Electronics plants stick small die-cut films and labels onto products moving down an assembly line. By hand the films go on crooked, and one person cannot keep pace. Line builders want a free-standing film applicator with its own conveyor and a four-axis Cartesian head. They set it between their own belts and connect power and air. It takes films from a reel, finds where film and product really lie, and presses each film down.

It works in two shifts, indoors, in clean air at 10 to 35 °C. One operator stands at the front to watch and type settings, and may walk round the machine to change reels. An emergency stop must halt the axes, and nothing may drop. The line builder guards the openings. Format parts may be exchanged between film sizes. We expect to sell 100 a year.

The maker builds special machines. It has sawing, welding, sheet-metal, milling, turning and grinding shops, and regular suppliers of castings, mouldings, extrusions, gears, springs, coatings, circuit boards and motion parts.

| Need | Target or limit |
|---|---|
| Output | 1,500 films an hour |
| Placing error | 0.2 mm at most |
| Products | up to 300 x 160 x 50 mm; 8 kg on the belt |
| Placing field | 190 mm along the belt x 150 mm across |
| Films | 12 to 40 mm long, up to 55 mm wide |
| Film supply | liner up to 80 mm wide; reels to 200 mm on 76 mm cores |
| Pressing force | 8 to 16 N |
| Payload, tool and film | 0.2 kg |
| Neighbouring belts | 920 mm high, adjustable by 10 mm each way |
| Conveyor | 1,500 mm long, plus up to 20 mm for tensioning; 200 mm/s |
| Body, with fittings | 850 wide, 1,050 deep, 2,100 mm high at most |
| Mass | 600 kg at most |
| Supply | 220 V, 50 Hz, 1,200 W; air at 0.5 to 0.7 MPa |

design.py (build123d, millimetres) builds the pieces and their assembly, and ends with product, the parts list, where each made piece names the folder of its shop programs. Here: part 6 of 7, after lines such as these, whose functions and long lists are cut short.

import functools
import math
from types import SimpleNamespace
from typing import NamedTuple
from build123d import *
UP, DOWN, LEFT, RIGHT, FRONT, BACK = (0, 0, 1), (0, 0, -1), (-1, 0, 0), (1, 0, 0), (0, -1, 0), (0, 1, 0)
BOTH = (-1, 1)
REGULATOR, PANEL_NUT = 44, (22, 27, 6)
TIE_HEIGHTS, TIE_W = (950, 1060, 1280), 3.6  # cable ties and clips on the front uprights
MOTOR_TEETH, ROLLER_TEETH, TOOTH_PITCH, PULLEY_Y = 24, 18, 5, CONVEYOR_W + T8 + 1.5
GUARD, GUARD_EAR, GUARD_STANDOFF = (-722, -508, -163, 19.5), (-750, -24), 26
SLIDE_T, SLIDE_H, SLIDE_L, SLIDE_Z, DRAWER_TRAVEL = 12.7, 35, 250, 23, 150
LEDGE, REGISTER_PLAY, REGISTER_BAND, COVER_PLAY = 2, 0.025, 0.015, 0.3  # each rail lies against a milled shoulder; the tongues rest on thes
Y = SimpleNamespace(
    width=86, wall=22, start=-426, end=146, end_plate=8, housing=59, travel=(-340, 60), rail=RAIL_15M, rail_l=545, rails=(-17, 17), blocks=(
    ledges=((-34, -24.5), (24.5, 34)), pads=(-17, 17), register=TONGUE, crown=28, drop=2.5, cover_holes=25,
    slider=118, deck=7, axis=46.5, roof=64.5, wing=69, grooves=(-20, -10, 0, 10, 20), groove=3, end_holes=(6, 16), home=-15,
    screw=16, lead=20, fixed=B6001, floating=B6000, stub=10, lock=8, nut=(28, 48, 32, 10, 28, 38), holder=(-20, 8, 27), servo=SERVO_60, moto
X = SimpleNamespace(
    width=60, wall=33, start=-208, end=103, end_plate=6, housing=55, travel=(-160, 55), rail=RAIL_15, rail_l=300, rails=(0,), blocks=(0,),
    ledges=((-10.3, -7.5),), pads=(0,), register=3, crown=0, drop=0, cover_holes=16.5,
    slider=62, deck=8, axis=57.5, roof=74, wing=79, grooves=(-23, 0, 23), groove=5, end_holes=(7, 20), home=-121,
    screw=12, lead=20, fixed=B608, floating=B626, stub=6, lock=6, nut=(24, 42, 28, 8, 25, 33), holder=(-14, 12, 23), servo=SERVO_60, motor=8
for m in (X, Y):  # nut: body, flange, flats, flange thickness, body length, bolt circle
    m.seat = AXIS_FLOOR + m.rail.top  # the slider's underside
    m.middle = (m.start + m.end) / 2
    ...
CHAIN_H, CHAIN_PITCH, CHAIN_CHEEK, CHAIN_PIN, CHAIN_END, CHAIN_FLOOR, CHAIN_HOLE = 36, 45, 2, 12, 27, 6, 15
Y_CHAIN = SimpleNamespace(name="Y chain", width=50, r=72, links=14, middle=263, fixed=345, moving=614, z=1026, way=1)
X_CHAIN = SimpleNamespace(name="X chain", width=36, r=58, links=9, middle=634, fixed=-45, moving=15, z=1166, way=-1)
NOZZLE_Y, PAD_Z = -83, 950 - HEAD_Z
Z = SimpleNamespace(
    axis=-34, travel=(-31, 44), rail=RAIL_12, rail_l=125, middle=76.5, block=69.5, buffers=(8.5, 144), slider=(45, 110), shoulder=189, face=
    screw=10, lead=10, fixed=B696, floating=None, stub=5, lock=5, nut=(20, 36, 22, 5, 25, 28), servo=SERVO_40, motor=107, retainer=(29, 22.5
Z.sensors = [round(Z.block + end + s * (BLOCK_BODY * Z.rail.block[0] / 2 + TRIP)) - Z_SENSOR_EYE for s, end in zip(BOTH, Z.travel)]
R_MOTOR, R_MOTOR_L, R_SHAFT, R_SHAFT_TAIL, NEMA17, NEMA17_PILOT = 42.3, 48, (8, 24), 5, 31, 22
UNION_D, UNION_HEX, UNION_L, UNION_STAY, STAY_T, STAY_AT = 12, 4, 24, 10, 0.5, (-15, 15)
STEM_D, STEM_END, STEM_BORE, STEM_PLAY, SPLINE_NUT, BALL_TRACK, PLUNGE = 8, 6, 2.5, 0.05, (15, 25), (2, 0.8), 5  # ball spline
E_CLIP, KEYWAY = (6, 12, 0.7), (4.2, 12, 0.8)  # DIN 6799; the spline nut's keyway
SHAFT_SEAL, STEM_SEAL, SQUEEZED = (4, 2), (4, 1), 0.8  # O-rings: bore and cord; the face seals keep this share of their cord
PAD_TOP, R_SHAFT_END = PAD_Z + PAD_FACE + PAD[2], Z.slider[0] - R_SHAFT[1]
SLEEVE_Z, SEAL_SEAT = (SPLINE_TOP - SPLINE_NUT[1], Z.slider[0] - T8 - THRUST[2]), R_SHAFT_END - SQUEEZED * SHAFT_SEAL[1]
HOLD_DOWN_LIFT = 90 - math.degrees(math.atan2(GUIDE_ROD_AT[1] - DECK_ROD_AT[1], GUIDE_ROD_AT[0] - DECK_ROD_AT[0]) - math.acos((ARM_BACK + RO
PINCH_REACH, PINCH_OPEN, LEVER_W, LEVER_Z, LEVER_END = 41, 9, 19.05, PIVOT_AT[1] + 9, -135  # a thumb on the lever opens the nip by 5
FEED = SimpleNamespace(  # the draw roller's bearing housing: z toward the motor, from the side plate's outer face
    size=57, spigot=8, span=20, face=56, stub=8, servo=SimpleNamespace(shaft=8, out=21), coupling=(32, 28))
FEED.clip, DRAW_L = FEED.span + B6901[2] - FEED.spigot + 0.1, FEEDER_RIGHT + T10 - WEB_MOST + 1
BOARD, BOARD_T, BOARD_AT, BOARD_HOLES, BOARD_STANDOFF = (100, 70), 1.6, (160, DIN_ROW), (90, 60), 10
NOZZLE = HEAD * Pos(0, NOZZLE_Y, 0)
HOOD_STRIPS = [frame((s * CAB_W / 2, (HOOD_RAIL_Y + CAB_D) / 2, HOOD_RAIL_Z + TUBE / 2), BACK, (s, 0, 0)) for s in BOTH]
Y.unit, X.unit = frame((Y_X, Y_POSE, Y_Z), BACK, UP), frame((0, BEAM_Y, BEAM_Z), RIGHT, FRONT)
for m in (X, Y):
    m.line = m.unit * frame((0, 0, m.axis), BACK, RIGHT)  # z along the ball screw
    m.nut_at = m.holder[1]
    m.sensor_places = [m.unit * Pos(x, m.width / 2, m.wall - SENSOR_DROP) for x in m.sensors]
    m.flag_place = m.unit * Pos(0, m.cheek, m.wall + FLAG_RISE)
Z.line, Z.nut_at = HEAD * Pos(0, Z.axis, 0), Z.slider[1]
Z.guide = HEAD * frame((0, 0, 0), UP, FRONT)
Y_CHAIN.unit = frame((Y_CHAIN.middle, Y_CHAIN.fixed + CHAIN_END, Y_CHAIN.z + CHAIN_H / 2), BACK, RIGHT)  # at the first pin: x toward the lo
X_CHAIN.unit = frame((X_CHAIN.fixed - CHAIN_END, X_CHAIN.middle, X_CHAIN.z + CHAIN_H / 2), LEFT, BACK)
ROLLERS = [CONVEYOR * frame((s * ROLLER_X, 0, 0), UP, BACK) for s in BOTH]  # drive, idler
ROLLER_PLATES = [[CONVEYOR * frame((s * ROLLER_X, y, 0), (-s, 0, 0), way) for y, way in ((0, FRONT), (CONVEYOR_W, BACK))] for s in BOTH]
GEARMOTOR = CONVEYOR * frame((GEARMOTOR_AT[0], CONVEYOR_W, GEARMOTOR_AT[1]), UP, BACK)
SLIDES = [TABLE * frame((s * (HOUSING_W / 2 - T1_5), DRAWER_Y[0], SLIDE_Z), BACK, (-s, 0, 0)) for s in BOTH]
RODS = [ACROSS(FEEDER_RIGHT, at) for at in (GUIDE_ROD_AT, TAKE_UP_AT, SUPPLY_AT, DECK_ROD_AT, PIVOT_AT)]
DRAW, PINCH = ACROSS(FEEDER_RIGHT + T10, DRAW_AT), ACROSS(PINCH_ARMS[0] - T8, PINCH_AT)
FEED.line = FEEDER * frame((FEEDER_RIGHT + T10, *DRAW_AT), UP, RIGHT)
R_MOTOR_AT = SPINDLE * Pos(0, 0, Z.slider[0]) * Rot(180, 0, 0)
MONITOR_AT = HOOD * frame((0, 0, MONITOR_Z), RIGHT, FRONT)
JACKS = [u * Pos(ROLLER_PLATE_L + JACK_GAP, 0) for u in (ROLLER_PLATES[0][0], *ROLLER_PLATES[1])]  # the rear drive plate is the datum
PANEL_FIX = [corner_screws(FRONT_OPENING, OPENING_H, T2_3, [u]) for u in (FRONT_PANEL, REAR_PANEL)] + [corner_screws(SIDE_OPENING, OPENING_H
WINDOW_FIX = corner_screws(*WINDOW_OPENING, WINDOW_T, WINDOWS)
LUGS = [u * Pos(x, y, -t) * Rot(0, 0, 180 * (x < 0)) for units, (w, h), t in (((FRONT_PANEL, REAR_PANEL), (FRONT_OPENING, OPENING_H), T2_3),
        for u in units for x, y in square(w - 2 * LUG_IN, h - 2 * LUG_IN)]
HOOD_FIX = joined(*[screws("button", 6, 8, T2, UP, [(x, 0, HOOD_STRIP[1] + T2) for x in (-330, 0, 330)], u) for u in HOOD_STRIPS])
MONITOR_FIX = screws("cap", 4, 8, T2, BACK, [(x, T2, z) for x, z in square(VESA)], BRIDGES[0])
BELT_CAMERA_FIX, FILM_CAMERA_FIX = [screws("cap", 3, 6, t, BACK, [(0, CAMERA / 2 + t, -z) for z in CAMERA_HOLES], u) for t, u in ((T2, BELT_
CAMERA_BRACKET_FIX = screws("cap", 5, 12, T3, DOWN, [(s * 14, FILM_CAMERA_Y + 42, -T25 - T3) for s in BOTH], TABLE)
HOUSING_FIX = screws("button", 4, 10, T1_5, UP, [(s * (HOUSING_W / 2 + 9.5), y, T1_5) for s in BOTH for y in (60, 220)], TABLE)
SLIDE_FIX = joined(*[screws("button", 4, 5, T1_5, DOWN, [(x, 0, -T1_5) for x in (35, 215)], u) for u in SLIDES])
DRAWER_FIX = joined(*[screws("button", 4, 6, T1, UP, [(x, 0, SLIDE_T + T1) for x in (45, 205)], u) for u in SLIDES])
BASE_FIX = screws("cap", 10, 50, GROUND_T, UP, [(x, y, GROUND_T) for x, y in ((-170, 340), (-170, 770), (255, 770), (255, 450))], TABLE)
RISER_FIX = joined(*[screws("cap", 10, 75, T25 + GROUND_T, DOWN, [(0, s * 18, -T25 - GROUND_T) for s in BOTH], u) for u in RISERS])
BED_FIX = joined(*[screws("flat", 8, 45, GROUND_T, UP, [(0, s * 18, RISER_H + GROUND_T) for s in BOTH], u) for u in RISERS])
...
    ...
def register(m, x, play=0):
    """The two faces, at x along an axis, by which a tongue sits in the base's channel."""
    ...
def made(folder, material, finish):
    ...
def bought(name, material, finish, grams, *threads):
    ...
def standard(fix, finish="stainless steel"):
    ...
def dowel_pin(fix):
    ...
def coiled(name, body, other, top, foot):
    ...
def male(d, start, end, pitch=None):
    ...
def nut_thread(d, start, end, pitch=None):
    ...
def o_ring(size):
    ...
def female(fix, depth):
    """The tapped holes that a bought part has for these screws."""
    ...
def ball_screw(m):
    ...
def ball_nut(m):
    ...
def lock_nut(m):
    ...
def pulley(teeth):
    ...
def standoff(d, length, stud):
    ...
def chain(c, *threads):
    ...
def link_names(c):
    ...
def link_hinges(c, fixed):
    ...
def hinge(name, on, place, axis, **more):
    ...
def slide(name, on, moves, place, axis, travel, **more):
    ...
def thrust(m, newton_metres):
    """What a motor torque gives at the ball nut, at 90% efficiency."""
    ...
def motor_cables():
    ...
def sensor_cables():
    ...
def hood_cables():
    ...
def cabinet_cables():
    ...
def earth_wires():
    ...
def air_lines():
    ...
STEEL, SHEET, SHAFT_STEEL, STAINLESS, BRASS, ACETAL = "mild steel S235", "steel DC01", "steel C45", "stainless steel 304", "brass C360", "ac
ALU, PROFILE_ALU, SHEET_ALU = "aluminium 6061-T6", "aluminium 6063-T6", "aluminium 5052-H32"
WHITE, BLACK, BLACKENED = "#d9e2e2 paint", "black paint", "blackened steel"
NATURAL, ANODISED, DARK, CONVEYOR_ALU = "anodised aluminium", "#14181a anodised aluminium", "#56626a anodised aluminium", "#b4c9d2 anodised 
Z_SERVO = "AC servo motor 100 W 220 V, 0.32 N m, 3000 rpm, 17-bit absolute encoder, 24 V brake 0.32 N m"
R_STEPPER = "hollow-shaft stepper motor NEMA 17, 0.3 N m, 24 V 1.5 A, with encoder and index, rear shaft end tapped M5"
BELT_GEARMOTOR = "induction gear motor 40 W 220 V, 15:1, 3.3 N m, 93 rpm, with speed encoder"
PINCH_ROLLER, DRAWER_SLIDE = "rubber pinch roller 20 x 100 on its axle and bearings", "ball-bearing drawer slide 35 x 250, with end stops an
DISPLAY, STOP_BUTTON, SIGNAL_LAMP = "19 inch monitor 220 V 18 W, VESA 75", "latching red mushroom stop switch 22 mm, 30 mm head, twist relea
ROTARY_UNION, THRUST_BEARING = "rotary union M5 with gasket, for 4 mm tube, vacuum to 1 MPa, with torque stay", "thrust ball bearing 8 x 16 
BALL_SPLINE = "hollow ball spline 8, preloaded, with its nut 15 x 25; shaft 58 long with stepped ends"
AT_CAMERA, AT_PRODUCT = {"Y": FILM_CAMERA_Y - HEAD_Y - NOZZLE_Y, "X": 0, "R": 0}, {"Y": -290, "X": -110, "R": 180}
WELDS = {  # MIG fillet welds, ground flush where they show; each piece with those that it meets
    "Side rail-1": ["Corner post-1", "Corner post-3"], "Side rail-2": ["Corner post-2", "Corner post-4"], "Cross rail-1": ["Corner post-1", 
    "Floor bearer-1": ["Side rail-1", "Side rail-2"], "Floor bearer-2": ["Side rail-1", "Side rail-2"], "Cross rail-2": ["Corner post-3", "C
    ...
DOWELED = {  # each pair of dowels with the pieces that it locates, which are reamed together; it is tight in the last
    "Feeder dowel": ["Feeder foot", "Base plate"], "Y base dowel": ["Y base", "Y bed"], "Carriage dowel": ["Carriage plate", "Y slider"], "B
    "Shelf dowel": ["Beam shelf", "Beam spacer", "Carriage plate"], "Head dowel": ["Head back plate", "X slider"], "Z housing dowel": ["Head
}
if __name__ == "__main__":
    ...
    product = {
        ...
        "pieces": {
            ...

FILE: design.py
            "Z rail screw": standard(Z.rail_fix),
            "Z stop pin": bought("steel stop pin 10 x 11 with urethane jacket, M5", "steel", "black rubber", 5, male(5, (0, 0, 0), (0, 0, -8))),
            "Z sensor": bought("inductive proximity sensor 8 x 7.4 x 23, side-sensing, range 2.5 mm, 24 V 15 mA, limit and home switch", "PBT", "#3a3d40 plastic", 3),
            "Z sensor screw": standard(Z.sensor_fix),
            "Z slider": made("z_slider", ALU, ANODISED),
            "Z block screw": standard(Z.block_fix),
            "Z ball screw": ball_screw(Z),
            "Z ball nut": ball_nut(Z),
            "Z nut screw": standard(Z.nut_fix),
            "Z housing": made("z_housing", ALU, ANODISED),
            "Z housing screw": standard(Z.housing_fix),
            "Z housing dowel": dowel_pin(Z.housing_dowels),
            "Z fixed inner ring": bought("angular contact ball bearing 6 x 15 x 5, sealed", "bearing steel", "bright steel", 1.3),
            "Z fixed outer ring": bought("angular contact ball bearing 6 x 15 x 5, sealed", "bearing steel", "bright steel", 5),
            "Z retainer": made("z_retainer", STEEL, "zinc steel"),
            "Z retainer screw": standard(Z.retainer_fix),
            "Z lock nut": lock_nut(Z),
            "Z coupling": bought("slit-hub disc coupling 19 x 20, bores 5 and 8", "aluminium", "aluminium", 13, *female(Z.hub_fix, Z.hub_fix.length - Z.hub_fix.d)),
            "Z hub screw": standard(Z.hub_fix),
            "Z motor case": bought(Z_SERVO, "aluminium", "#2b3033 paint", 648),
            "Z motor rotor": bought(Z_SERVO, "steel", "bright steel", 22),
            "Z motor screw": standard(Z.motor_fix),
            "Motor shelf": made("motor_shelf", ALU, ANODISED),
            "R motor case": bought(R_STEPPER, "steel", "black paint", 310, *female(R_MOTOR_FIX, 6), *female(STAY_FIX._replace(grip=STAY_T + UNION_STAY).seen_from(R_MOTOR_AT), 6)),
            "R motor shaft": bought(R_STEPPER, "steel", "bright steel", 22, nut_thread(5, (0, 0, -R_MOTOR_L - R_SHAFT_TAIL), (0, 0, 6 - R_MOTOR_L - R_SHAFT_TAIL))),
            "R motor screw": standard(R_MOTOR_FIX),
            "Union standoff": standoff(3, UNION_STAY, 5),
            "Rotary union rotor": bought(ROTARY_UNION, "brass", "nickel", 4, male(5, (0, 0, 0), (0, 0, -4))),
            "Rotary union": bought(ROTARY_UNION, "brass", "nickel", 15),
            "Union stay screw": standard(STAY_FIX),
            "Motor shelf screw": standard(MOTOR_SHELF_FIX),
            "Thrust shaft washer": bought(THRUST_BEARING, "bearing steel", "bright steel", 2.2),
            "Thrust housing washer": bought(THRUST_BEARING, "bearing steel", "bright steel", 2.2),
            "Nozzle stem": bought(BALL_SPLINE, "bearing steel", "ground steel", 16),
            "Spline nut": bought(BALL_SPLINE, "bearing steel", "ground steel", 20),
            "Stem clip": {"bought": f"DIN6799 {E_CLIP[0]}"},
            "Stem O-ring": o_ring(STEM_SEAL),
            "Nozzle spring": made("nozzle_spring", "spring steel", "blackened steel"),
            "Nozzle sleeve": made("nozzle_sleeve", BRASS, "nickel"),
            "Key screw": standard(KEY_FIX),
            "Shaft O-ring": o_ring(SHAFT_SEAL),
            "Suction pad": made("suction_pad", ALU, NATURAL),
            "Pad O-ring": o_ring(STEM_SEAL),
            "Pad face": made("pad_face", "rubber NBR", "black rubber"),
            "Pad set screw": standard(PAD_FIX),
            "Sleeve set screw": standard(SLEEVE_FIX),
            "Ejector": bought("vacuum ejector with filter, vacuum and blow-off valves 24 V 1 W", "aluminium", "light grey plastic", 110),
            "Ejector screw": standard(EJECTOR_FIX),
            "X chain bracket": made("x_chain_bracket", SHEET, BLACK),
            "X bracket screw with thread lock": standard(X_BRACKET_FIX),
            "Head cover": made("head_cover", SHEET_ALU, "#48525a paint"),
            "Head cover side": made("head_cover_side", SHEET_ALU, "#48525a paint"),
            "Head cover screw with thread lock": standard(HEAD_COVER_FIX),
            "Vacuum switch": bought("digital vacuum switch 30 mm, 24 V 40 mA, panel clip", "ABS", "#c9d6e4 plastic", 45),
            "X chain fixed end": chain(X_CHAIN, *female(X_CHAIN.fixed_fix, CHAIN_FLOOR)),
            "X chain screw with thread lock": standard(X_CHAIN.fixed_fix),
            "X chain link": chain(X_CHAIN),
            "X chain moving end": chain(X_CHAIN, *female(X_CHAIN.moving_fix, CHAIN_FLOOR)),
            "X chain end screw with thread lock": standard(X_CHAIN.moving_fix),
            "X chain cable tie": {**bought("nylon cable tie 3.6 wide, closed round bundle and comb", "PA6", "black plastic", 0.6), "flexible": True},
            "Y chain fixed end": chain(Y_CHAIN, *female(Y_CHAIN.fixed_fix, CHAIN_FLOOR)),
            "Y chain screw with thread lock": standard(Y_CHAIN.fixed_fix),
            "Y chain link": chain(Y_CHAIN),
            "Y chain moving end": chain(Y_CHAIN, *female(Y_CHAIN.moving_fix, CHAIN_FLOOR)),
            "Y chain end screw with thread lock": standard(Y_CHAIN.moving_fix),
            "Y chain cable tie": {**bought("nylon cable tie 3.6 wide, closed round bundle and comb", "PA6", "black plastic", 0.6), "flexible": True},
            "Drawer tray": made("drawer_tray", SHEET, WHITE),

            "Slide channel": bought(DRAWER_SLIDE, "steel", "blackened steel", 120, *female(SLIDE_FIX.only(0, 1), 4)),
            "Slide runner": bought(DRAWER_SLIDE, "steel", "blackened steel", 110, *female(DRAWER_FIX.only(0, 1), 8)),
            "Drawer screw": standard(DRAWER_FIX),
            "Keyboard": bought("compact wireless keyboard with its cells", "ABS", "black plastic", 520),
            "Drawer housing": made("drawer_housing", SHEET, "#b9c2c4 paint"),
            "Slide screw": standard(SLIDE_FIX),
            "Drawer housing screw": standard(HOUSING_FIX),
            "Conveyor rail": made("conveyor_rail", PROFILE_ALU, CONVEYOR_ALU),
            "Slot nut": bought("T-slot nut for 20 profile, slot 6, M5", "steel", "zinc steel", 2, nut_thread(5, (0, 0, 0.8), (0, 0, -3.6), 0.8)),
            "Belt bed": made("belt_bed", STAINLESS, "stainless steel"),
            "Belt bed washer": {"bought": "ISO7089 M5"},
            "Belt bed screw": standard(BELT_BED_FIX),
            "Drive roller": made("drive_roller", SHAFT_STEEL, "zinc steel"),
            "Idler roller": made("idler_roller", SHAFT_STEEL, "zinc steel"),
            "Conveyor belt": bought("flat conveyor belt, antistatic PU, 250 wide, endless 3020 before stretching", "TPU", "#3f484b plastic", 1300),
            "Roller bearing inner ring": {"bought": "BEARING 6900"},
            "Roller bearing outer ring": {"bought": "BEARING 6900"},
            "Drive roller plate": made("drive_roller_plate", ALU, "#9fb6cc anodised aluminium"),
            "Idler roller plate": made("idler_roller_plate", ALU, "#9fb6cc anodised aluminium"),
            "Roller plate screw": standard(ROLLER_PLATE_FIX),
            "Jack block": made("jack_block", ALU, "#9fb6cc anodised aluminium"),
            "Jack block screw": standard(JACK_BLOCK_FIX, "blackened steel"),
            "Jack screw": standard(JACK_FIX),
            "Motor plate": made("motor_plate", ALU, "#7d8a90 anodised aluminium"),
            "Motor plate screw": standard(MOTOR_PLATE_FIX),
            "Belt motor case": bought(BELT_GEARMOTOR, "aluminium", "#8fa2ad paint", 3265, *female(GEARMOTOR_FIX, 14)),
            "Belt motor shaft": bought(BELT_GEARMOTOR, "steel", "bright steel", 35),
            "Belt motor screw": standard(GEARMOTOR_FIX),
            "Roller pulley": pulley(ROLLER_TEETH),
            "Roller pulley set screw": standard(PULLEY_FIX[0]),
            "Motor pulley": pulley(MOTOR_TEETH),
            "Motor pulley set screw": standard(PULLEY_FIX[1]),
            "Timing belt": bought("timing belt HTD 5M, 9 wide, endless 365", "rubber", "black rubber", 14),
            "Guard standoff": standoff(4, GUARD_STANDOFF, 6),
            "Drive guard": made("drive_guard", SHEET, "#7d8a90 paint"),
            "Guard filler": made("guard_filler", SHEET, "#7d8a90 paint"),
            "Guard screw": standard(GUARD_FIX),
            "Guard lid": made("guard_lid", SHEET, BLACK),
            "Guard lid screw": standard(LID_FIX),
            "Infeed guide": made("infeed_guide", ALU, ANODISED),
            "Guide screw": standard(GUIDE_FIX),
            "Guide grip screw": standard(GUIDE_PIN_FIX),
            "Outfeed bracket": made("outfeed_bracket", SHEET, BLACK),
            "Outfeed bracket screw": standard(OUTFEED_BRACKET_FIX),
            "Outfeed sensor": bought("photoelectric sensor 24 V 30 mA, red light, background suppression taught on the belt", "PBT", "black plastic", 15),
            "Outfeed sensor screw": standard(OUTFEED_FIX),
            "Conveyor leg": made("conveyor_leg", PROFILE_ALU, CONVEYOR_ALU),
            "Corner bracket": bought("corner bracket 20 x 28 for slot 6", "aluminium A380", "#9db2bf paint", 12),
            "Bracket rail screw": standard(GUSSET_RAIL_FIX),
            "Upper leg screw": standard(GUSSET_LEG_FIX[1]),
            "Lower leg screw": standard(GUSSET_LEG_FIX[0]),
            "Bracket foot screw": standard(GUSSET_FOOT_FIX),
            "Electrical plate": made("electrical_plate", STEEL, "zinc steel"),
            "Electrical plate screw": standard(PLATE_FIX),
            "Servo amplifier": bought("AC servo amplifier 220 V, to 400 W, 8.5 A peak, with quick-stop input, dynamic brake and safe torque off", "PC", "#3b3f45 plastic", 900),
            "Stepper driver": bought("closed-loop stepper driver 24 V 4 A", "aluminium", "black paint", 280),
            "Light controller": bought("LED light controller, 2 channels, 24 V 1 A", "aluminium", "black paint", 350),
            "Speed controller": bought("speed controller for a 40 W 220 V gearmotor, with its capacitor", "PC", "light grey plastic", 300),
            "Mains filter": bought("mains filter 250 V 10 A", "aluminium", "aluminium", 260),
            "Power supply": bought("enclosed power supply 24 V 350 W, 14.6 A", "aluminium", "aluminium", 760),
            "Unit screw": standard(UNIT_FIX),
            "Wire duct": bought("slotted wiring duct 30 x 45, 500 long", "PVC", "grey plastic", 170),
            "Wire duct screw": standard(WIRE_DUCT_FIX),
            "DIN rail": bought("DIN rail 35 x 7.5, 350 long", "steel", "zinc steel", 120),
            "DIN rail screw": standard(DIN_FIX),
            "Breaker": bought("residual-current breaker 2-pole C10, 30 mA", "PA6", "white plastic", 210),
            "Contactor": bought("contactor 9 A, 4 poles, coil 24 V 3 W with suppressor", "PA6", "grey plastic", 400),
            "Safety relay": bought("two-channel safety relay 24 V 3 W, with instant contacts and contacts delayed 0.2 s", "PA6", "yellow plastic", 330),
            "Terminal blocks": bought("terminal blocks 2.5 mm2, 3 levels, 14 ways with fuses, for 24 V and signals", "PA6", "grey plastic", 130),
            "Mains terminals": bought("terminal blocks 2.5 mm2 for 220 V, with earth terminals and fuses", "PA6", "grey plastic", 90),
            "Guard terminals": bought("terminal blocks 2.5 mm2, 3 levels, 2 ways, for guard switches", "PA6", "yellow plastic", 20),
            "Board standoff": standoff(3, BOARD_STANDOFF, 5),
            "Output board": made("output_board", "FR4", "green plastic"),
            "Board screw": standard(BOARD_FIX),
            "PC": bought("industrial PC 220 V 250 W with 6-axis motion card and two camera ports", "steel", "dark grey paint", 11000),
            "PC screw": {**standard(PC_FIX), "material": STAINLESS},  # they hold the computer to the floor plate
            "Fibre amplifier": bought("fibre sensor amplifier 24 V 40 mA", "PC", "#33383c plastic", 25),
            "Fibre amplifier screw": standard(AMPLIFIER_FIX),
            "Upright cable tie": bought("cable tie 3.6 x 140 on an adhesive base", "PA6", "black plastic", 1.2),
            "Upright cable clip": bought("adhesive flat cable clip 30 x 6", "PA6", "black plastic", 1),
            "Side window": made("side_window", "acrylic", "clear"),
            "Window screw with nylon patch": standard(WINDOW_FIX),
            "Hood skin": made("hood_skin", SHEET, WHITE),
            "Hood bridge": made("hood_bridge", SHEET, WHITE),
            "Hood side": made("hood_side", SHEET, WHITE),
            "Monitor": bought(DISPLAY, "ABS", "black plastic", 1700, *female(MONITOR_FIX.seen_from(MONITOR_AT), 10)),
            "Monitor screen": bought(DISPLAY, "glass", "#123a6b plastic", 600),
            "Monitor screw": standard(MONITOR_FIX),
            "Belt camera screw": standard(BELT_CAMERA_FIX),
            "Push button": bought("panel push button 22 mm, momentary, flush, 5 A, lit 24 V", "stainless steel 304", "stainless steel", 34, male(22, (0, 0, 0), (0, 0, -16), 1)),
            "Stop button case": bought(STOP_BUTTON, "PA6", "#e6d51e plastic", 42, male(22, (0, 0, 0), (0, 0, -14), 1)),
            "Stop button mushroom": bought(STOP_BUTTON, "PA6", "#b3161c plastic", 9),
            "Signal lamp body": bought(SIGNAL_LAMP, "PC", "#b9c0cc plastic", 205, male(22, (0, 0, 0), (0, 0, -14), 1)),
            "Signal lamp lens": bought(SIGNAL_LAMP, "PC", "#6fdc7c plastic", 45),
            "Panel nut": bought("panel nut M22 x 1", "brass", "nickel", 11, nut_thread(22, (0, 0, 0), (0, 0, PANEL_NUT[2]), 1)),
            "Earth screw": standard(EARTH_FIX[3]),
            "Earth nut": {"bought": "ISO4032 M5"},
            "Hood cable tie": bought("cable tie 3.6 x 100 on an adhesive base", "PA6", "black plastic", 1),
            "Hood screw": standard(HOOD_FIX),
            "Tube plug": bought("ribbed plug for 38 mm square tube", "LDPE", "white plastic", 6),
            "Rear panel": made("rear_panel", SHEET, WHITE),
            "Fan": bought("axial fan 120 x 120 x 25, 24 V 3 W, with M4 inserts", "PBT", "black plastic", 160, *female(FAN_FIX.only(0, 1, 2, 3), 25)),
            "Fan screw": standard(FAN_FIX),
            "Isolator": bought("mains isolator switch 2-pole 20 A, 22 mm mounting", "PA6", "red plastic", 110, male(22, (0, 0, 0), (0, 0, -14), 1)),
            "Mains inlet": bought("keyed mains inlet plug, 2 poles and earth, 250 V 16 A, 22 mm mounting", "PA6", "black plastic", 14, male(22, (0, 0, 0), (0, 0, -12), 1)),
            "Hose grommet": bought("rubber grommet for a 22 mm hole", "rubber", "black rubber", 2),
            "Filter regulator": bought("filter regulator G1/4 with shut-off valve and pressure switch, 0.5 to 0.7 MPa", "aluminium", "light grey paint", 380, *female(REGULATOR_FIX, 9)),
            "Regulator screw": standard(REGULATOR_FIX),
            "Rear panel screw": standard(PANEL_FIX[1], "blackened steel"),
            "Front panel": made("front_panel", SHEET, WHITE),
            "Front panel screw": standard(PANEL_FIX[0], "blackened steel"),
            "Side panel": made("side_panel", SHEET, WHITE),
            "Side panel screw": standard(PANEL_FIX[2], "blackened steel"),
        },
        "bodies": {
            "frame": ["Table plate-1"],
            "pinch lever": [*copies("Pinch arm", 2), "Pinch roller axle-1", "Pinch axle screw-1", "Pinch arm screw-1", "Pinch lever-1", *copies("Pinch lever screw", 4), "Spring seat screw-2"],
            "pinch roller": ["Pinch roller-1"],
            "hold-down": ["Hold-down arm-1", "Hold down bar-1", "Brake felt-1", *copies("Hold-down screw", 2)],
            "draw roller": ["Feed motor shaft-1", "Feed coupling-1", *copies("Feed hub screw", 2), "Draw roller-1", "Draw circlip-1", *copies("Draw bearing inner ring", 2)],
            "take-up spool": ["Spool-1", "Liner clasp-1"],
            "supply spool": ["Supply spool-1", "Reel flange-1", "Reel thumb screw-1"],
            "Y carriage": [*copies("Y guide block", 4), "Y slider-1", *copies("Y block screw", 16), "Y ball nut-1", "Y nut holder-1", *copies("Y nut screw", 4), *copies("Y holder screw", 2),
                "Sensor flag-1", *copies("Y flag screw with thread lock", 2), "Carriage plate-1", *copies("Carriage screw", 4), "Beam spacer-1", "Beam shelf-1", "Beam back-1",
                *copies("Carriage dowel", 2), *copies("Beam dowel", 2), *copies("Shelf dowel", 2),
                *copies("Beam back screw", 5), *copies("Shelf screw", 5), "X base-1", *copies("X base screw", 6), "X rail-1", *copies("X rail screw", 5), "X housing-1",
                *copies("X housing screw", 4), "X fixed outer ring-1", "X fixed outer ring-2", "X retainer-1", *copies("X retainer screw", 4), "X motor case-1", *copies("X motor screw", 4),
                "X floating outer ring-1", "X end plate-1", *copies("X end screw", 4), *copies("Buffer", 2, 5), "X cover-1", *copies("X cover screw", 4), *copies("Slot sensor", 3, 4),
                *copies("X sensor screw", 6), "X chain tray-1", *copies("X tray screw with thread lock", 2), "Y chain bracket-1", *copies("Y bracket screw with thread lock", 2),
                "Earth lock washer-2", "Earth lug-2", "Earth stud-2", "X chain fixed end-1", *copies("X chain screw with thread lock", 2), "X chain cable tie-1", "Y chain moving end-1",
                *copies("Y chain end screw with thread lock", 2), "Y chain cable tie-2"],
            "Y screw": ["Y ball screw-1", "Y fixed inner ring-1", "Y fixed inner ring-2", "Y lock nut-1", "Y coupling-1", *copies("Y hub screw", 2), "Y motor rotor-1", "Y floating inner ring-1"],
            "X carriage": ["X guide block-1", "X slider-1", *copies("X block screw", 4), "X ball nut-1", "X nut holder-1", *copies("X nut screw", 4), *copies("X holder screw", 2), "Sensor flag-2",
                *copies("X flag screw with thread lock", 2), "Head back plate-1", *copies("Head screw", 4), "Z rail-1", *copies("Z rail screw", 5), *copies("Z stop pin", 2), "Z housing-1",
                *copies("Head dowel", 2), *copies("Z housing dowel", 2), *copies("Z sensor", 2), *copies("Z sensor screw", 2),
                *copies("Z housing screw", 4), "Z fixed outer ring-1", "Z fixed outer ring-2", "Z retainer-1", *copies("Z retainer screw", 4), "Z motor case-1", *copies("Z motor screw", 4),
                "Ejector-1", *copies("Ejector screw", 2), "X chain bracket-1", *copies("X bracket screw with thread lock", 2), "Head cover-1", "Head cover side-1",
                *copies("Head cover screw with thread lock", 4), "Vacuum switch-1", "X chain moving end-1", *copies("X chain end screw with thread lock", 2), "X chain cable tie-2"],
            "X screw": ["X ball screw-1", "X fixed inner ring-1", "X fixed inner ring-2", "X lock nut-1", "X coupling-1", *copies("X hub screw", 2), "X motor rotor-1", "X floating inner ring-1"],
            "Z slide": ["Z guide block-1", "Z slider-1", *copies("Z block screw", 4), "Z ball nut-1", *copies("Z nut screw", 4), "Motor shelf-1", "R motor case-1", *copies("R motor screw", 4),
                "Union standoff-1", "Rotary union-1", "Union stay screw-1", *copies("Motor shelf screw", 4), "Thrust housing washer-1"],
            "Z screw": ["Z ball screw-1", "Z fixed inner ring-1", "Z fixed inner ring-2", "Z lock nut-1", "Z coupling-1", *copies("Z hub screw", 2), "Z motor rotor-1"],
            "spindle": ["R motor shaft-1", "Rotary union rotor-1", "Thrust shaft washer-1", "Spline nut-1", "Nozzle spring-1", "Nozzle sleeve-1", "Key screw-1", "Shaft O-ring-1", "Sleeve set screw-1"],
            "nozzle": ["Nozzle stem-1", "Stem clip-1", "Stem O-ring-1", "Suction pad-1", "Pad O-ring-1", "Pad face-1", "Pad set screw-1"],
            "drawer": ["Drawer tray-1", "Slide runner-1", "Slide runner-2", *copies("Drawer screw", 4), "Keyboard-1"],
            "drive roller": ["Drive roller-1", "Roller bearing inner ring-1", "Roller bearing inner ring-2", "Roller pulley-1", "Roller pulley set screw-1"],
            "idler roller": ["Idler roller-1", "Roller bearing inner ring-3", "Roller bearing inner ring-4"],
            "belt motor": ["Belt motor shaft-1", "Motor pulley-1", "Motor pulley set screw-1"],
            **{name: [link] for c in (X_CHAIN, Y_CHAIN) for name, link in zip(link_names(c), copies(f"{c.name} link", c.links))},
        },
        "joins": [
            *[[piece, other, "weld"] for piece, others in WELDS.items() for other in others],
            *[[f"{a} coupling-1", f"{a} {shaft}-1", "clamp"] for a in "XYZ" for shaft in ("ball screw", "motor rotor")],
            *[[f"{a} floating inner ring-1", f"{a} ball screw-1", "press"] for a in "XY"],
            *[[f"Roller bearing inner ring-{k + 1}", roller, "press"] for k, roller in enumerate(["Drive roller-1"] * 2 + ["Idler roller-1"] * 2)],
            *[[f"Buffer-{k + 1}", seat, "glue"] for k, seat in enumerate(("Y end plate-1", "Y end plate-1", "Y housing-1", "Y housing-1", "X end plate-1", "X housing-1"))],
            *[[pin, f"{pieces[-1]}-1", "press"] for name, pieces in DOWELED.items() for pin in copies(name, 2)],
            *[[f"Ring light-{k}", f"Camera-{k}", "clamp"] for k in (1, 2)],  # by the light's own lens clamp, which is not drawn
            *[[unit, "DIN rail-1", "snap"] for unit in ("Breaker-1", "Contactor-1", "Contactor-2", "Safety relay-1", "Terminal blocks-1", "Mains terminals-1", "Guard terminals-1")],
            *[[grommet, "Table plate-1", "press"] for grommet in copies("Cable grommet", 3)],
            *[[f"Tube plug-{k}", f"Hood rail-{k}", "press"] for k in (1, 2)],
            ["Duct grommet-1", "Table plate-1", "glue"],
            ["Head cover side-1", "Head cover-1", "weld"],
            *[[ring, "Draw roller-1", "press"] for ring in copies("Draw bearing inner ring", 2)],
            *[["Feed coupling-1", shaft, "clamp"] for shaft in ("Draw roller-1", "Feed motor shaft-1")],
            ["Draw circlip-1", "Draw roller-1", "snap"],
            ["Stem clip-1", "Nozzle stem-1", "snap"],
            ["Liner clasp-1", "Spool-1", "clamp"],
            ["Brake felt-1", "Hold down bar-1", "glue"],
            ["Hose grommet-1", "Rear panel-1", "snap"],
            *[[f"{a} chain cable tie-{k}", f"{a} chain {end} end-1", "tie"] for a in "XY" for k, end in ((1, "fixed"), (2, "moving"))],
            *[[copy, post, "glue"] for name, post in (("Upright cable clip", "Upright-1"), ("Upright cable tie", "Amplifier upright-1")) for copy in copies(name, len(TIE_HEIGHTS))],
            *[[tie, wall, "glue"] for tie, wall in zip(copies("Hood cable tie", 7), ["Hood side-1"] * 3 + ["Hood bridge-1"] * 2 + ["Hood bridge-2"] * 2)],
            ["Pad face-1", "Suction pad-1", "glue"],
            ["Vacuum switch-1", "Head cover-1", "snap"],
            ["Keyboard-1", "Drawer tray-1", "rests"],
        ],
        "joints": [
            slide("Y", "frame", "Y carriage", Y.line, BACK, Y.travel),
            slide("X", "Y carriage", "X carriage", X.line, RIGHT, X.travel),
            slide("Z", "X carriage", "Z slide", Z.line * Pos(0, 0, Z.block), UP, Z.travel, after={"Y": AT_CAMERA["Y"]}),  # over the feeder and the belt the pad lands before the stroke ends
            {**hinge("R", "Z slide", R_MOTOR_AT, UP, range=(-180, 180)), "moves": "spindle"},
            slide("plunge", "spindle", "nozzle", NOZZLE, UP, (0, PLUNGE)),
            hinge("Y screw", "frame", Y.line * Pos(0, 0, Y.clamp), BACK),
            hinge("X screw", "Y carriage", X.line * Pos(0, 0, X.clamp), RIGHT),
            hinge("Z screw", "X carriage", Z.line * Pos(0, 0, Z.clamp), UP),
            hinge("drive roller", "frame", ROLLERS[0], BACK),
            hinge("idler roller", "frame", ROLLERS[1], BACK),
            hinge("belt motor", "frame", GEARMOTOR, BACK),
            hinge("draw roller", "frame", DRAW, LEFT),
            hinge("pinch lever", "frame", RODS[4], RIGHT, range=(0, PINCH_OPEN)),
            hinge("pinch roller", "pinch lever", PINCH, LEFT),
            hinge("hold-down", "frame", RODS[3], LEFT, range=(0, round(HOLD_DOWN_LIFT, 1)), holds_by="hand"),
            hinge("take-up spool", "frame", RODS[1], LEFT),
            hinge("supply spool", "frame", RODS[2], LEFT),  # the web turns it; reel and web are not drawn
            slide("drawer", "frame", "drawer", SLIDES[0], FRONT, (0, DRAWER_TRAVEL)),
            *link_hinges(Y_CHAIN, "frame"),
            *link_hinges(X_CHAIN, "Y carriage"),
        ],
        "stops": [{"joint": joint, "at": at, "between": between} for joint, at, *between in (
            ("plunge", 0, "Stem clip-1", "Spline nut-1"), ("plunge", PLUNGE, "Nozzle stem-1", "Nozzle sleeve-1"),
            ("pinch lever", 0, "Pinch roller-1", "Draw roller-1"), ("pinch lever", PINCH_OPEN, "Pinch arm-1", "Feeder foot-1"),
            ("hold-down", 0, "Brake felt-1", "Peel plate-1"), ("hold-down", round(HOLD_DOWN_LIFT, 1), "Hold-down arm-1", "Feeder rod-1"))],
        "couples": [
            *[{"follows": f"{a} screw", "drive": a, "ratio": -360 / m.lead, "between": [f"{a} ball screw-1", f"{a} ball nut-1"], "unit": True} for a, m in zip("XYZ", (X, Y, Z))],
            {"follows": "belt motor", "drive": "drive roller", "between": ["Motor pulley-1", "Roller pulley-1"], "belt": "Timing belt-1"},
            {"follows": "idler roller", "drive": "drive roller", "between": ["Idler roller-1", "Drive roller-1"], "belt": "Conveyor belt-1"},
            {"follows": "take-up spool", "drive": "draw roller", "between": ["Spool-1", "Draw roller-1"], "belt": "Round belt-1"},  # 10% fast; the belt slips as a clutch at about 11 N in the liner
            {"follows": "pinch roller", "drive": "draw roller", "between": ["Pinch roller-1", "Draw roller-1"], "friction": True},
        ],
        "springs": [coiled("Nozzle spring-1", "spindle", "nozzle", NOZZLE * Pos(0, 0, SLEEVE_Z[0]), NOZZLE * Pos(0, 0, PAD_TOP)),
                    coiled("Pinch spring-1", "frame", "pinch lever", *[fix.seats[0] for fix in SPRING_PIN_FIX])],
        "tolerances": {
            **{f"{a} {piece}": register(m, x, play) for a, m in (("X", X), ("Y", Y))
               for piece, x, play in (("base", m.middle, 0), ("housing", m.end - m.register / 2, REGISTER_PLAY), ("end plate", m.start + m.register / 2, REGISTER_PLAY))},
            "together": [[a, b] for pieces in DOWELED.values() for a, b in zip(pieces, pieces[1:])],
        },
        "loops": [{"between": [link_names(c)[-1], carriage], "at": tuple(c.ends[1].position), "axis": tuple(Plane(c.unit).z_dir)} for c, carriage in ((X_CHAIN, "X carriage"), (Y_CHAIN, "Y carriage"))],
        "drives": [
            *[{"joint": a, "by": [f"{a} motor case-1", f"{a} motor rotor-1"], "rated": thrust(m, torque), "peak": thrust(m, 3 * torque), "speed": speed, "brake": m is Z}
              for a, m, torque, speed in (("Y", Y, 1.27, 800), ("X", X, 0.64, 800), ("Z", Z, 0.32, 400))],
            {"joint": "R", "by": ["R motor case-1", "R motor shaft-1"], "rated": 0.25, "peak": 0.3, "speed": 720},
            {"joint": "drive roller", "by": ["Belt motor case-1", "Belt motor shaft-1"], "rated": 2.4, "peak": 3, "speed": 740},
            {"joint": "draw roller", "by": ["Feed motor case-1", "Feed motor shaft-1"], "rated": 1, "peak": 1.2, "speed": 360},
        ],
        "tools": [{"on": "Pad face-1", "at": tuple((NOZZLE * Pos(0, 0, PAD_Z)).position), "payload_kg": 0.2}],
        # Rails
        #   220 V 10 A     inlet, isolator, C10 breaker, mains filter, fused mains terminals; 3 x 1.5 mm2; feeds the 24 V supply (1.8 A), the PC (1.2 A) and the monitor
        #   earth          from the inlet to the mains terminals; a stud each on frame, electrical plate, beam, hood and rear panel; each 220 V motor has its earth core;
        #                  the front and side panels carry nothing electric, and are earthed by their screws, whose seats are left bare
        #   220 V drives   through both contactors in series, 4 A; feeds the three servo amplifiers and the belt's speed controller
        #   24 V 14.6 A    power supply to the fused terminal blocks; 2.5 mm2; feeds safety relay, output board (1.5 A), lights (1 A), sensors, feeder controller and fans
        #   24 V drives    through the third poles of both contactors, 4.6 A; feeds both stepper drivers and output board J7
        #   12 V           from the PC's camera ports, 0.25 A each
        #   air 0.6 MPa    filter regulator, blue 6 mm hose through both chains to the ejector; from there 4 mm hoses to the vacuum switch and, coiled, to the rotary union
        # Loads
        #   Y motor        servo amplifier 1, 2.8 A, 8.5 A peak; 4 x 0.75 mm2 and an encoder cable, through the table's rear hole
        #   X motor        servo amplifier 2, 1.6 A, 4.9 A peak; 4 x 0.75 mm2 and an encoder cable, through the duct and the Y chain
        #   Z motor        servo amplifier 3, 1.1 A, 3.3 A peak; 6 x 0.5 mm2 and an encoder cable, through both chains
        #   Z brake        output board J3, 0.3 A, on two cores of the Z motor's cable; the board takes it from the 24 V drives rail at an inlet of its own, J7,
        #                  so the brake holds when the power is off or the stop button is in
        #   R motor        stepper driver 1, 1.5 A; one hybrid cable with its encoder, through both chains and a coil in the head
        #   feed motor     stepper driver 2, 2.8 A; one hybrid cable with its encoder, through the right hole
        #   belt motor     speed controller, 0.4 A; one cable with its speed encoder, through the left hole
        #   valves         output board J4 and J5, 42 mA each; the vacuum switch and both Z sensors share their cable through both chains
        #   signal lamp    output board J6, 85 mA; up the right upright
        #   axis sensors   limit and home inputs of the motion card, by the terminal blocks; one cable an axis, from sensor to sensor; a limit makes its amplifier brake at peak torque;
        #                  over feeder and belt, the Z amplifier's torque is limited to 60 N
        #   other inputs   fibre amplifier, outfeed sensor, feeder controller, pressure switch and the two left push buttons, to the motion card by the terminal blocks
        #   cameras        a GigE cable each to the PC; their ring lights hang on the light controller
        #   guard switches the line builder's, with two NC contacts each; through the table's rear hole to the guard terminals; without them the safety relay stays off
        #   stop button    both NC contacts to the guard terminals, each in series with a channel of the guard switches, and on to the safety relay; its instant contacts make the three amplifiers brake at peak torque (5 mm from full speed), and 0.2 s later its delayed
        #                  contacts drop both contactors and the safe torque off, on the same cables; without power, the dynamic brakes short the motors; the right push button resets it
        #   fans           24 V from the terminal blocks, 0.25 A
        "cables": [*motor_cables(), *sensor_cables(), *hood_cables(), *cabinet_cables(), *earth_wires(), *air_lines()],
        # The stem's O-ring, the ball spline and the feeder's hinges are greased. The nut holders are tightened last, each with its carriage at the fixed bearing.
        # Every set screw, and every screw on a carriage, goes in with medium thread lock; the window screws have a nylon patch, as thread lock cracks acrylic.
        # The three belts are endless and are slid on from the side, and the chains' links snap together
        "order": [
            # welded frame
            put([*copies("Corner post", 4)], UP, 50),
            put([*copies("Side rail", 2)], UP, 700),
            put([*copies("Cross rail", 2), *copies("Floor bearer", 2)], UP, 700),
            put([*copies("Foot plate", 4)], DOWN, 30),
            put(["Floor plate-1"], UP, 650),
            put([*copies("Mid post", 2), *copies("Rear post", 2)], UP, 620),
            put([*copies("Top side rail", 2)], UP, 60),
            put([*copies("Top cross rail", 2), *copies("Table bearer", 2)], UP, 60),
            put(["Table plate-1"], UP, 30),
            put([*copies("Upright", 3)], UP, 30),
            put(["Amplifier upright-1"], UP, 30),
            put([*copies("Sill", 2)], UP, 480),
            put(["Rear frame-1"], BACK, 30),
            put([*copies("Hood rail", 2)], UP, 30),
            put(["Cross rail-3"], UP, 60),
            put([*copies("Knee", 2)], (0, -1, -1), 60),
            *inward("Hood strip", HOOD_STRIPS, UP, 20),
            *inward("Panel lug", LUGS, UP, 30),
            *[step for k in range(1, 5) for step in (
                {"group": f"foot {k}", "steps": [put([f"Foot pad-{k}", f"Foot-{k}"], UP, 10), put([f"Foot lock nut-{k}"], UP, 60)]},
                put([f"@foot {k}"], DOWN, 60))],
            put(["Earth lock washer-1"], UP, 10),
            put(["Earth lug-1"], UP, 10),
            *driven("Earth stud", EARTH_FIX[2]),
            # base plate, riser and film camera
            put([*copies("Cable grommet", 3)], UP, 30),
            put(["Duct grommet-1"], UP, 30),
            put(["Base plate-1"], UP, 60),
            *driven("Base plate screw", BASE_FIX),
            put([*copies("Riser leg", 2)], UP, 60),
            *driven("Riser screw", RISER_FIX, 120),
            {"group": "duct", "steps": [
                put(["Cable duct-1"], UP, 10),
                put(["Duct tie mount-1"], BACK, 50),
                *driven("Duct tie screw", DUCT_TIE_FIX),
            ]},
            put(["@duct"], UP, 60),
            *driven("Duct screw", DUCT_FIX),
            {"group": "film camera", "steps": [
                put(["Camera bracket-1"], UP, 10),
                put(["Camera-1"], FRONT, 40),
                *driven("Film camera screw", FILM_CAMERA_FIX),
            ]},
            put(["@film camera"], DOWN, 80),
            *driven("Camera bracket screw", CAMERA_BRACKET_FIX, 70),
            put(["Ring light-1"], UP, 60),
            # feeder
            {"group": "feeder", "steps": [
                put(["Feeder foot-1"], UP, 10),
                put(["Feeder side plate-1"], UP, 20),
                *driven("Side plate screw", SIDE_PLATE_FIX),
                put([*copies("Feeder rod", 5)], LEFT, 20),
                *driven("Rod screw", ROD_FIX),
                {"group": "draw unit", "steps": [
                    put(["Draw housing-1"], UP, 10),
                    put(["Draw bearing outer ring-1", "Draw bearing inner ring-1"], LEFT, 20),
                    put(["Draw roller-1"], LEFT, 50),
                    put(["Draw bearing outer ring-2", "Draw bearing inner ring-2"], RIGHT, 50),
                    put(["Draw circlip-1"], RIGHT, 50),
                    {"group": "feed coupling", "steps": [
                        put(["Feed coupling-1"], RIGHT, 10),
                        *driven("Feed hub screw", FEED.hub_fix),
                    ]},
                    put(["@feed coupling"], RIGHT, 40),
                ]},
                put(["@draw unit"], RIGHT, 140),
                put(["Feed motor shaft-1", "Feed motor case-1"], RIGHT, 30),
                *driven("Feed motor screw", FEED_MOTOR_FIX),

                {"group": "pinch roller", "steps": [
                    put(["Pinch roller-1", "Pinch roller axle-1"], UP, 10),
                    put(["Pinch arm-1"], RIGHT, 10),
                    put(["Pinch arm-2"], LEFT, 10),
                    *driven("Pinch axle screw", PINCH_FIX[0]),
                    *driven("Pinch arm screw", PINCH_FIX[1]),
                ]},
                put(["@pinch roller"], LEFT, 150),
                *driven("Spring seat screw", SPRING_PIN_FIX[0]),
                put(["Pinch spring-1"], UP, 30),
                {"group": "pinch lever", "steps": [
                    put(["Pinch lever-1"], UP, 10),
                    *driven("Spring seat screw", SPRING_PIN_FIX[1], first=2),
                ]},
                put(["@pinch lever"], UP, 60),
                *driven("Pinch lever screw", LEVER_FIX),
                put(["Spool-1"], LEFT, 160),
                {"put": ["Round belt-1"], "in_place": "wound"},
                put(["Supply spool-1"], LEFT, 160),
                put(["Reel brake washer-1"], LEFT, 20),
                put(["Peel plate-1"], UP, 30),
                *driven("Peel plate screw", PEEL_FIX),
                {"group": "web brake", "steps": [
                    put(["Hold down bar-1"], UP, 10),
                    put(["Brake felt-1"], DOWN, 10),
                    put(["Hold-down arm-1"], UP, 30),
                    *driven("Hold-down screw", HOLD_DOWN_FIX),
                ]},
                put(["@web brake"], LEFT, 160),
                put(["Rod collar-1", "Rod collar-2", "Rod collar-3", "Rod collar-5", "Rod collar-6"], LEFT, 150),
                put(["Rod collar-4"], LEFT, 150),
                *driven("Collar set screw", COLLAR_FIX),
                put(["Liner clasp-1"], LEFT, 110),
                put(["Reel flange-1"], LEFT, 60),
                put(["Reel thumb screw-1"], UP, 20),
                put(["Feeder cheek-1"], UP, 20),
                *driven("Cheek screw", CHEEK_FIX),
                {"group": "pick plate", "steps": [
                    put(["Pick plate-1"], UP, 10),
                    put(["Fibre sensor nut-1"], UP, 10),
                    put(["Fibre sensor-1"], DOWN, 15),
                ]},
                put(["@pick plate"], UP, 30),
                *driven("Pick plate screw", PICK_FIX),
                put(["Feeder controller-1"], LEFT, 30),
                *driven("Feeder controller screw", FEED_UNIT_FIX),
            ]},
            put(["@feeder"], UP, 300),
            *driven("Feeder screw", FEEDER_FIX),
            *driven("Feeder dowel", FEEDER_DOWELS),
            # Y axis
            put(["Y bed-1"], UP, 60),
            *driven("Y bed screw", BED_FIX),
            put(["Y base-1"], UP, 40),
            *driven("Y base screw", Y.base_fix),
            *driven("Y base dowel", Y.base_dowels),
            put([*copies("Y guide block", 4), *copies("Y rail", 2)], UP, 50),
            *rail_steps("Y", Y, Y.blocks, (0, -160, 0), UP),
            put(["Y slider-1"], UP, 40),
            *driven("Y block screw", Y.block_fix),
            {"group": "Y screw", "steps": [
                put(["Y ball nut-1", "Y ball screw-1"], UP, 10),
                put(["Y floating outer ring-1", "Y floating inner ring-1"], FRONT, 30),  # pressed on with the screw's far end on the anvil
                put(["Y nut holder-1"], FRONT, 480),
                *driven("Y nut screw", Y.nut_fix),
            ]},
            put(["@Y screw"], UP, 60),
            put(["Y housing-1"], BACK, 80),
            *driven("Y housing screw", Y.housing_fix),
            put(["Y fixed outer ring-1", "Y fixed inner ring-1"], BACK, 80),
            put(["Y fixed outer ring-2", "Y fixed inner ring-2"], BACK, 80),
            put(["Y retainer-1"], BACK, 60),
            *driven("Y retainer screw", Y.retainer_fix),
            put(["Y lock nut-1"], BACK, 60),
            {"group": "Y coupling", "steps": [
                put(["Y coupling-1"], BACK, 10),
                *driven("Y hub screw", Y.hub_fix),
            ]},
            put(["@Y coupling"], BACK, 60),
            put(["Y motor rotor-1", "Y motor case-1"], BACK, 40),
            *driven("Y motor screw", Y.motor_fix),
            put(["Y end plate-1"], FRONT, 40),
            *driven("Y end screw", Y.end_fix),
            *driven("Y holder screw", Y.holder_fix),
            put([*copies("Buffer", 4)], UP, 70),
            put([*copies("Slot sensor", 3)], LEFT, 30),
            *driven("Y sensor screw", Y.sensor_fix),
            put(["Sensor flag-1"], UP, 40),
            *driven("Y flag screw with thread lock", Y.flag_fix),
            put(["Y chain tray-1"], RIGHT, 20),
            *driven("Y tray screw", Y_TRAY_FIX),
            # beam and X axis
            put(["Carriage plate-1"], UP, 30),
            *driven("Carriage screw", Y.wing_fix),
            *driven("Carriage dowel", Y.wing_dowels),
            put(["Beam spacer-1"], UP, 30),
            {"group": "beam", "steps": [
                put(["Beam shelf-1"], UP, 10),
                put(["Beam back-1"], UP, 20),
                *driven("Beam back screw", BEAM_BACK_FIX),
                *driven("Beam dowel", BEAM_DOWELS),
            ]},
            put(["@beam"], UP, 30),
            *driven("Shelf screw", SHELF_FIX),
            *driven("Shelf dowel", SHELF_DOWELS),
            put(["X base-1"], FRONT, 40),
            *driven("X base screw", X.base_fix),
            put(["X guide block-1", "X rail-1"], FRONT, 50),
            *rail_steps("X", X, X.blocks, (-120, 0, 0), FRONT),
            put(["X slider-1"], FRONT, 40),
            *driven("X block screw", X.block_fix),
            {"group": "X screw", "steps": [
                put(["X ball nut-1", "X ball screw-1"], FRONT, 10),
                put(["X floating outer ring-1", "X floating inner ring-1"], LEFT, 30),  # pressed on with the screw's far end on the anvil
                put(["X nut holder-1"], LEFT, 260),
                *driven("X nut screw", X.nut_fix),
            ]},
            put(["@X screw"], FRONT, 60),
            {"put": ["X housing-1"], "path": [[44, 0, 0], [0, 0, 80]]},
            *driven("X housing screw", X.housing_fix),
            put(["X fixed outer ring-1", "X fixed inner ring-1"], RIGHT, 80),
            put(["X fixed outer ring-2", "X fixed inner ring-2"], RIGHT, 80),
            put(["X retainer-1"], RIGHT, 60),
            *driven("X retainer screw", X.retainer_fix),
            put(["X lock nut-1"], RIGHT, 60),
            {"group": "X coupling", "steps": [
                put(["X coupling-1"], RIGHT, 10),
                *driven("X hub screw", X.hub_fix),
            ]},
            put(["@X coupling"], RIGHT, 60),
            put(["X motor rotor-1", "X motor case-1"], RIGHT, 40),
            *driven("X motor screw", X.motor_fix),
            put(["X end plate-1"], LEFT, 40),
            *driven("X end screw", X.end_fix),
            *driven("X holder screw", X.holder_fix),
            *[{"put": [pad], "path": [[-20 * s, 0, 0], [0, -70, 0]]} for pad, s in zip(copies("Buffer", 2, 5), BOTH)],
            put([*copies("Slot sensor", 3, 4)], UP, 30),
            *driven("X sensor screw", X.sensor_fix),
            put(["Sensor flag-2"], FRONT, 40),
            *driven("X flag screw with thread lock", X.flag_fix),
            put(["X chain tray-1"], BACK, 20),
            *driven("X tray screw with thread lock", X_TRAY_FIX),
            put(["Y chain bracket-1"], UP, 40),
            *driven("Y bracket screw with thread lock", Y_BRACKET_FIX),
            put(["Earth lock washer-2"], BACK, 10),
            put(["Earth lug-2"], BACK, 10),
            *driven("Earth stud", EARTH_FIX[1], first=2),
            # head
            put(["Head back plate-1"], FRONT, 30),
            *driven("Head screw", X.wing_fix),
            *driven("Head dowel", X.wing_dowels),
            put(["Z guide block-1", "Z rail-1"], FRONT, 30),
            *rail_steps("Z", Z, [Z.block], (0, 0, 44), FRONT),
            put([*copies("Z stop pin", 2)], FRONT, 20),
            put([*copies("Z sensor", 2)], FRONT, 20),
            *driven("Z sensor screw", Z.sensor_fix),
            put(["Z slider-1"], FRONT, 30),
            *driven("Z block screw", Z.block_fix),
            put(["Z ball nut-1", "Z ball screw-1"], UP, 90),
            *driven("Z nut screw", Z.nut_fix),
            put(["Z housing-1"], UP, 100),
            *driven("Z housing screw", Z.housing_fix),
            *driven("Z housing dowel", Z.housing_dowels),
            put(["Z fixed outer ring-1", "Z fixed inner ring-1"], UP, 80),
            put(["Z fixed outer ring-2", "Z fixed inner ring-2"], UP, 80),
            put(["Z retainer-1"], UP, 60),
            *driven("Z retainer screw", Z.retainer_fix),
            put(["Z lock nut-1"], UP, 60),
            {"group": "Z coupling", "steps": [
                put(["Z coupling-1"], UP, 10),
                *driven("Z hub screw", Z.hub_fix),
            ]},
            put(["@Z coupling"], UP, 60),
            put(["Z motor rotor-1", "Z motor case-1"], UP, 40),
            *driven("Z motor screw", Z.motor_fix),
            {"group": "spindle", "steps": [
                put(["Motor shelf-1"], UP, 10),
                put(["R motor shaft-1", "R motor case-1"], UP, 50),
                *driven("R motor screw", R_MOTOR_FIX),
                put(["Union standoff-1"], UP, 20),
                put(["Rotary union rotor-1", "Rotary union-1"], UP, 20),
                *driven("Union stay screw", STAY_FIX),
            ]},
            {"put": ["@spindle"], "path": [[0, 0, -6], [0, -80, 0]]},
            *driven("Motor shelf screw", MOTOR_SHELF_FIX),
            {"group": "nozzle", "steps": [
                put(["Nozzle stem-1", "Spline nut-1"], UP, 10),
                put(["Stem clip-1"], BACK, 15),
                put(["Stem O-ring-1"], UP, 8),
                put(["Nozzle sleeve-1"], UP, 45),
                *driven("Key screw", KEY_FIX),
                put(["Shaft O-ring-1"], UP, 16),
                put(["Thrust shaft washer-1", "Thrust housing washer-1"], UP, 10),
                put(["Nozzle spring-1"], DOWN, 30),
                {"group": "pad", "steps": [
                    put(["Suction pad-1"], DOWN, 10),
                    put(["Pad O-ring-1"], UP, 12),
                    put(["Pad face-1"], DOWN, 10),
                ]},
                put(["@pad"], DOWN, 20),
                *driven("Pad set screw", PAD_FIX),
            ]},
            {"put": ["@nozzle"], "path": [[0, 0, -17], [0, -90, 0]]},
            *driven("Sleeve set screw", SLEEVE_FIX),
            put(["Ejector-1"], FRONT, 30),
            *driven("Ejector screw", EJECTOR_FIX),
            put(["X chain bracket-1"], BACK, 20),
            *driven("X bracket screw with thread lock", X_BRACKET_FIX),
            {"group": "head cover", "steps": [
                put(["Head cover-1"], FRONT, 10),
                put(["Head cover side-1"], RIGHT, 10),
            ]},
            put(["@head cover"], FRONT, 140),
            *driven("Head cover screw with thread lock", HEAD_COVER_FIX),
            put(["Vacuum switch-1"], FRONT, 40),
            put(["Y cover-1"], FRONT, 590),
            *driven("Y cover screw", Y.cover_fix),
            put(["X cover-1"], LEFT, 330),
            *driven("X cover screw", X.cover_fix),
            # cable chains
            put(["X chain fixed end-1"], UP, 20),
            *driven("X chain screw with thread lock", X_CHAIN.fixed_fix),
            *[{"put": [link], "in_place": "opened"} for link in copies("X chain link", X_CHAIN.links)],
            {"put": ["X chain moving end-1"], "in_place": "opened"},
            *driven("X chain end screw with thread lock", X_CHAIN.moving_fix),
            {"put": ["X chain cable tie-1"], "in_place": "tied"},
            {"put": ["X chain cable tie-2"], "in_place": "tied"},
            put(["Y chain fixed end-1"], UP, 20),
            *driven("Y chain screw with thread lock", Y_CHAIN.fixed_fix),
            *[{"put": [link], "in_place": "opened"} for link in copies("Y chain link", Y_CHAIN.links)],
            {"put": ["Y chain moving end-1"], "in_place": "opened"},
            *driven("Y chain end screw with thread lock", Y_CHAIN.moving_fix),
            {"put": ["Y chain cable tie-1"], "in_place": "tied"},
            {"put": ["Y chain cable tie-2"], "in_place": "tied"},
            # keyboard drawer
            {"group": "drawer", "steps": [
                put(["Drawer tray-1"], UP, 10),
                put(["Slide runner-1", "Slide channel-1"], LEFT, 20),
                put(["Slide runner-2", "Slide channel-2"], RIGHT, 20),
                *driven("Drawer screw", DRAWER_FIX),
                put(["Keyboard-1"], UP, 50),
                put(["Drawer housing-1"], UP, 60),
                *driven("Slide screw", SLIDE_FIX),
            ]},
            put(["@drawer"], UP, 40),
            *driven("Drawer housing screw", HOUSING_FIX),
            # conveyor
            {"group": "conveyor", "steps": [
                put([*copies("Conveyor rail", 2)], UP, 10),
                put([*copies("Slot nut", len(RAIL_NUTS))], RIGHT, 1450),
                put(["Belt bed-1"], UP, 40),
                *inward("Belt bed washer", [s * Pos(0, 0, -WASHER[2]) for s in BELT_BED_FIX.seats], UP, 10),
                *driven("Belt bed screw", BELT_BED_FIX),
                put(["Drive roller-1"], LEFT, 40),
                put(["Idler roller-1"], RIGHT, 40),
                {"put": ["Conveyor belt-1"], "in_place": "wound"},
                put(["Roller bearing outer ring-1", "Roller bearing inner ring-1"], FRONT, 40),
                put(["Roller bearing outer ring-2", "Roller bearing inner ring-2"], BACK, 40),
                *inward("Drive roller plate", ROLLER_PLATES[0], UP, 40),
                put(["Roller bearing outer ring-3", "Roller bearing inner ring-3"], FRONT, 40),
                put(["Roller bearing outer ring-4", "Roller bearing inner ring-4"], BACK, 40),
                *inward("Idler roller plate", ROLLER_PLATES[1], UP, 40),
                *driven("Roller plate screw", ROLLER_PLATE_FIX),
                *inward("Jack block", JACKS, UP, 20),
                *driven("Jack block screw", JACK_BLOCK_FIX),
                *driven("Jack screw", JACK_FIX),
                put(["Motor plate-1"], BACK, 20),
                *driven("Motor plate screw", MOTOR_PLATE_FIX),
                put(["Belt motor shaft-1", "Belt motor case-1"], FRONT, 50),
                *driven("Belt motor screw", GEARMOTOR_FIX),
                put(["Roller pulley-1"], BACK, 30),
                *driven("Roller pulley set screw", PULLEY_FIX[0]),
                put(["Motor pulley-1"], BACK, 30),
                *driven("Motor pulley set screw", PULLEY_FIX[1]),
                {"put": ["Timing belt-1"], "in_place": "wound"},
                put([*copies("Guard standoff", 3)], BACK, 20),
                {"group": "guard", "steps": [
                    put(["Drive guard-1"], BACK, 10),
                    put(["Guard filler-1"], FRONT, 30),
                ]},
                put(["@guard"], BACK, 40),
                *driven("Guard screw", GUARD_FIX),
                put(["Guard lid-1"], UP, 20),
                *driven("Guard lid screw", LID_FIX),
                put(["Infeed guide-1"], UP, 20),
                *driven("Guide screw", GUIDE_FIX),
                *driven("Guide grip screw", GUIDE_PIN_FIX),
                put(["Outfeed bracket-1"], UP, 20),
                *driven("Outfeed bracket screw", OUTFEED_BRACKET_FIX),
                put(["Outfeed sensor-1"], UP, 20),
                *driven("Outfeed sensor screw", OUTFEED_FIX),
                put([*copies("Conveyor leg", 4)], DOWN, 20),
                put([*copies("Slot nut", len(LEG_NUTS), len(RAIL_NUTS) + 1)], DOWN, 110),
                put([*copies("Corner bracket", 8)], DOWN, 20),
                *driven("Bracket rail screw", GUSSET_RAIL_FIX),
                *driven("Upper leg screw", GUSSET_LEG_FIX[1]),
                put([*copies("Corner bracket", 8, 9)], DOWN, 20),
                *driven("Lower leg screw", GUSSET_LEG_FIX[0], 32),
            ]},
            put(["@conveyor"], FRONT, 400),
            *driven("Bracket foot screw", GUSSET_FOOT_FIX, 38),
            # electrics
            put(["Electrical plate-1"], FRONT, 300),
            *driven("Electrical plate screw", PLATE_FIX),
            put([*copies("Servo amplifier", 3)], FRONT, 40),
            put([*copies("Stepper driver", 2)], FRONT, 40),
            put(["Light controller-1"], FRONT, 40),
            put(["Speed controller-1"], FRONT, 40),
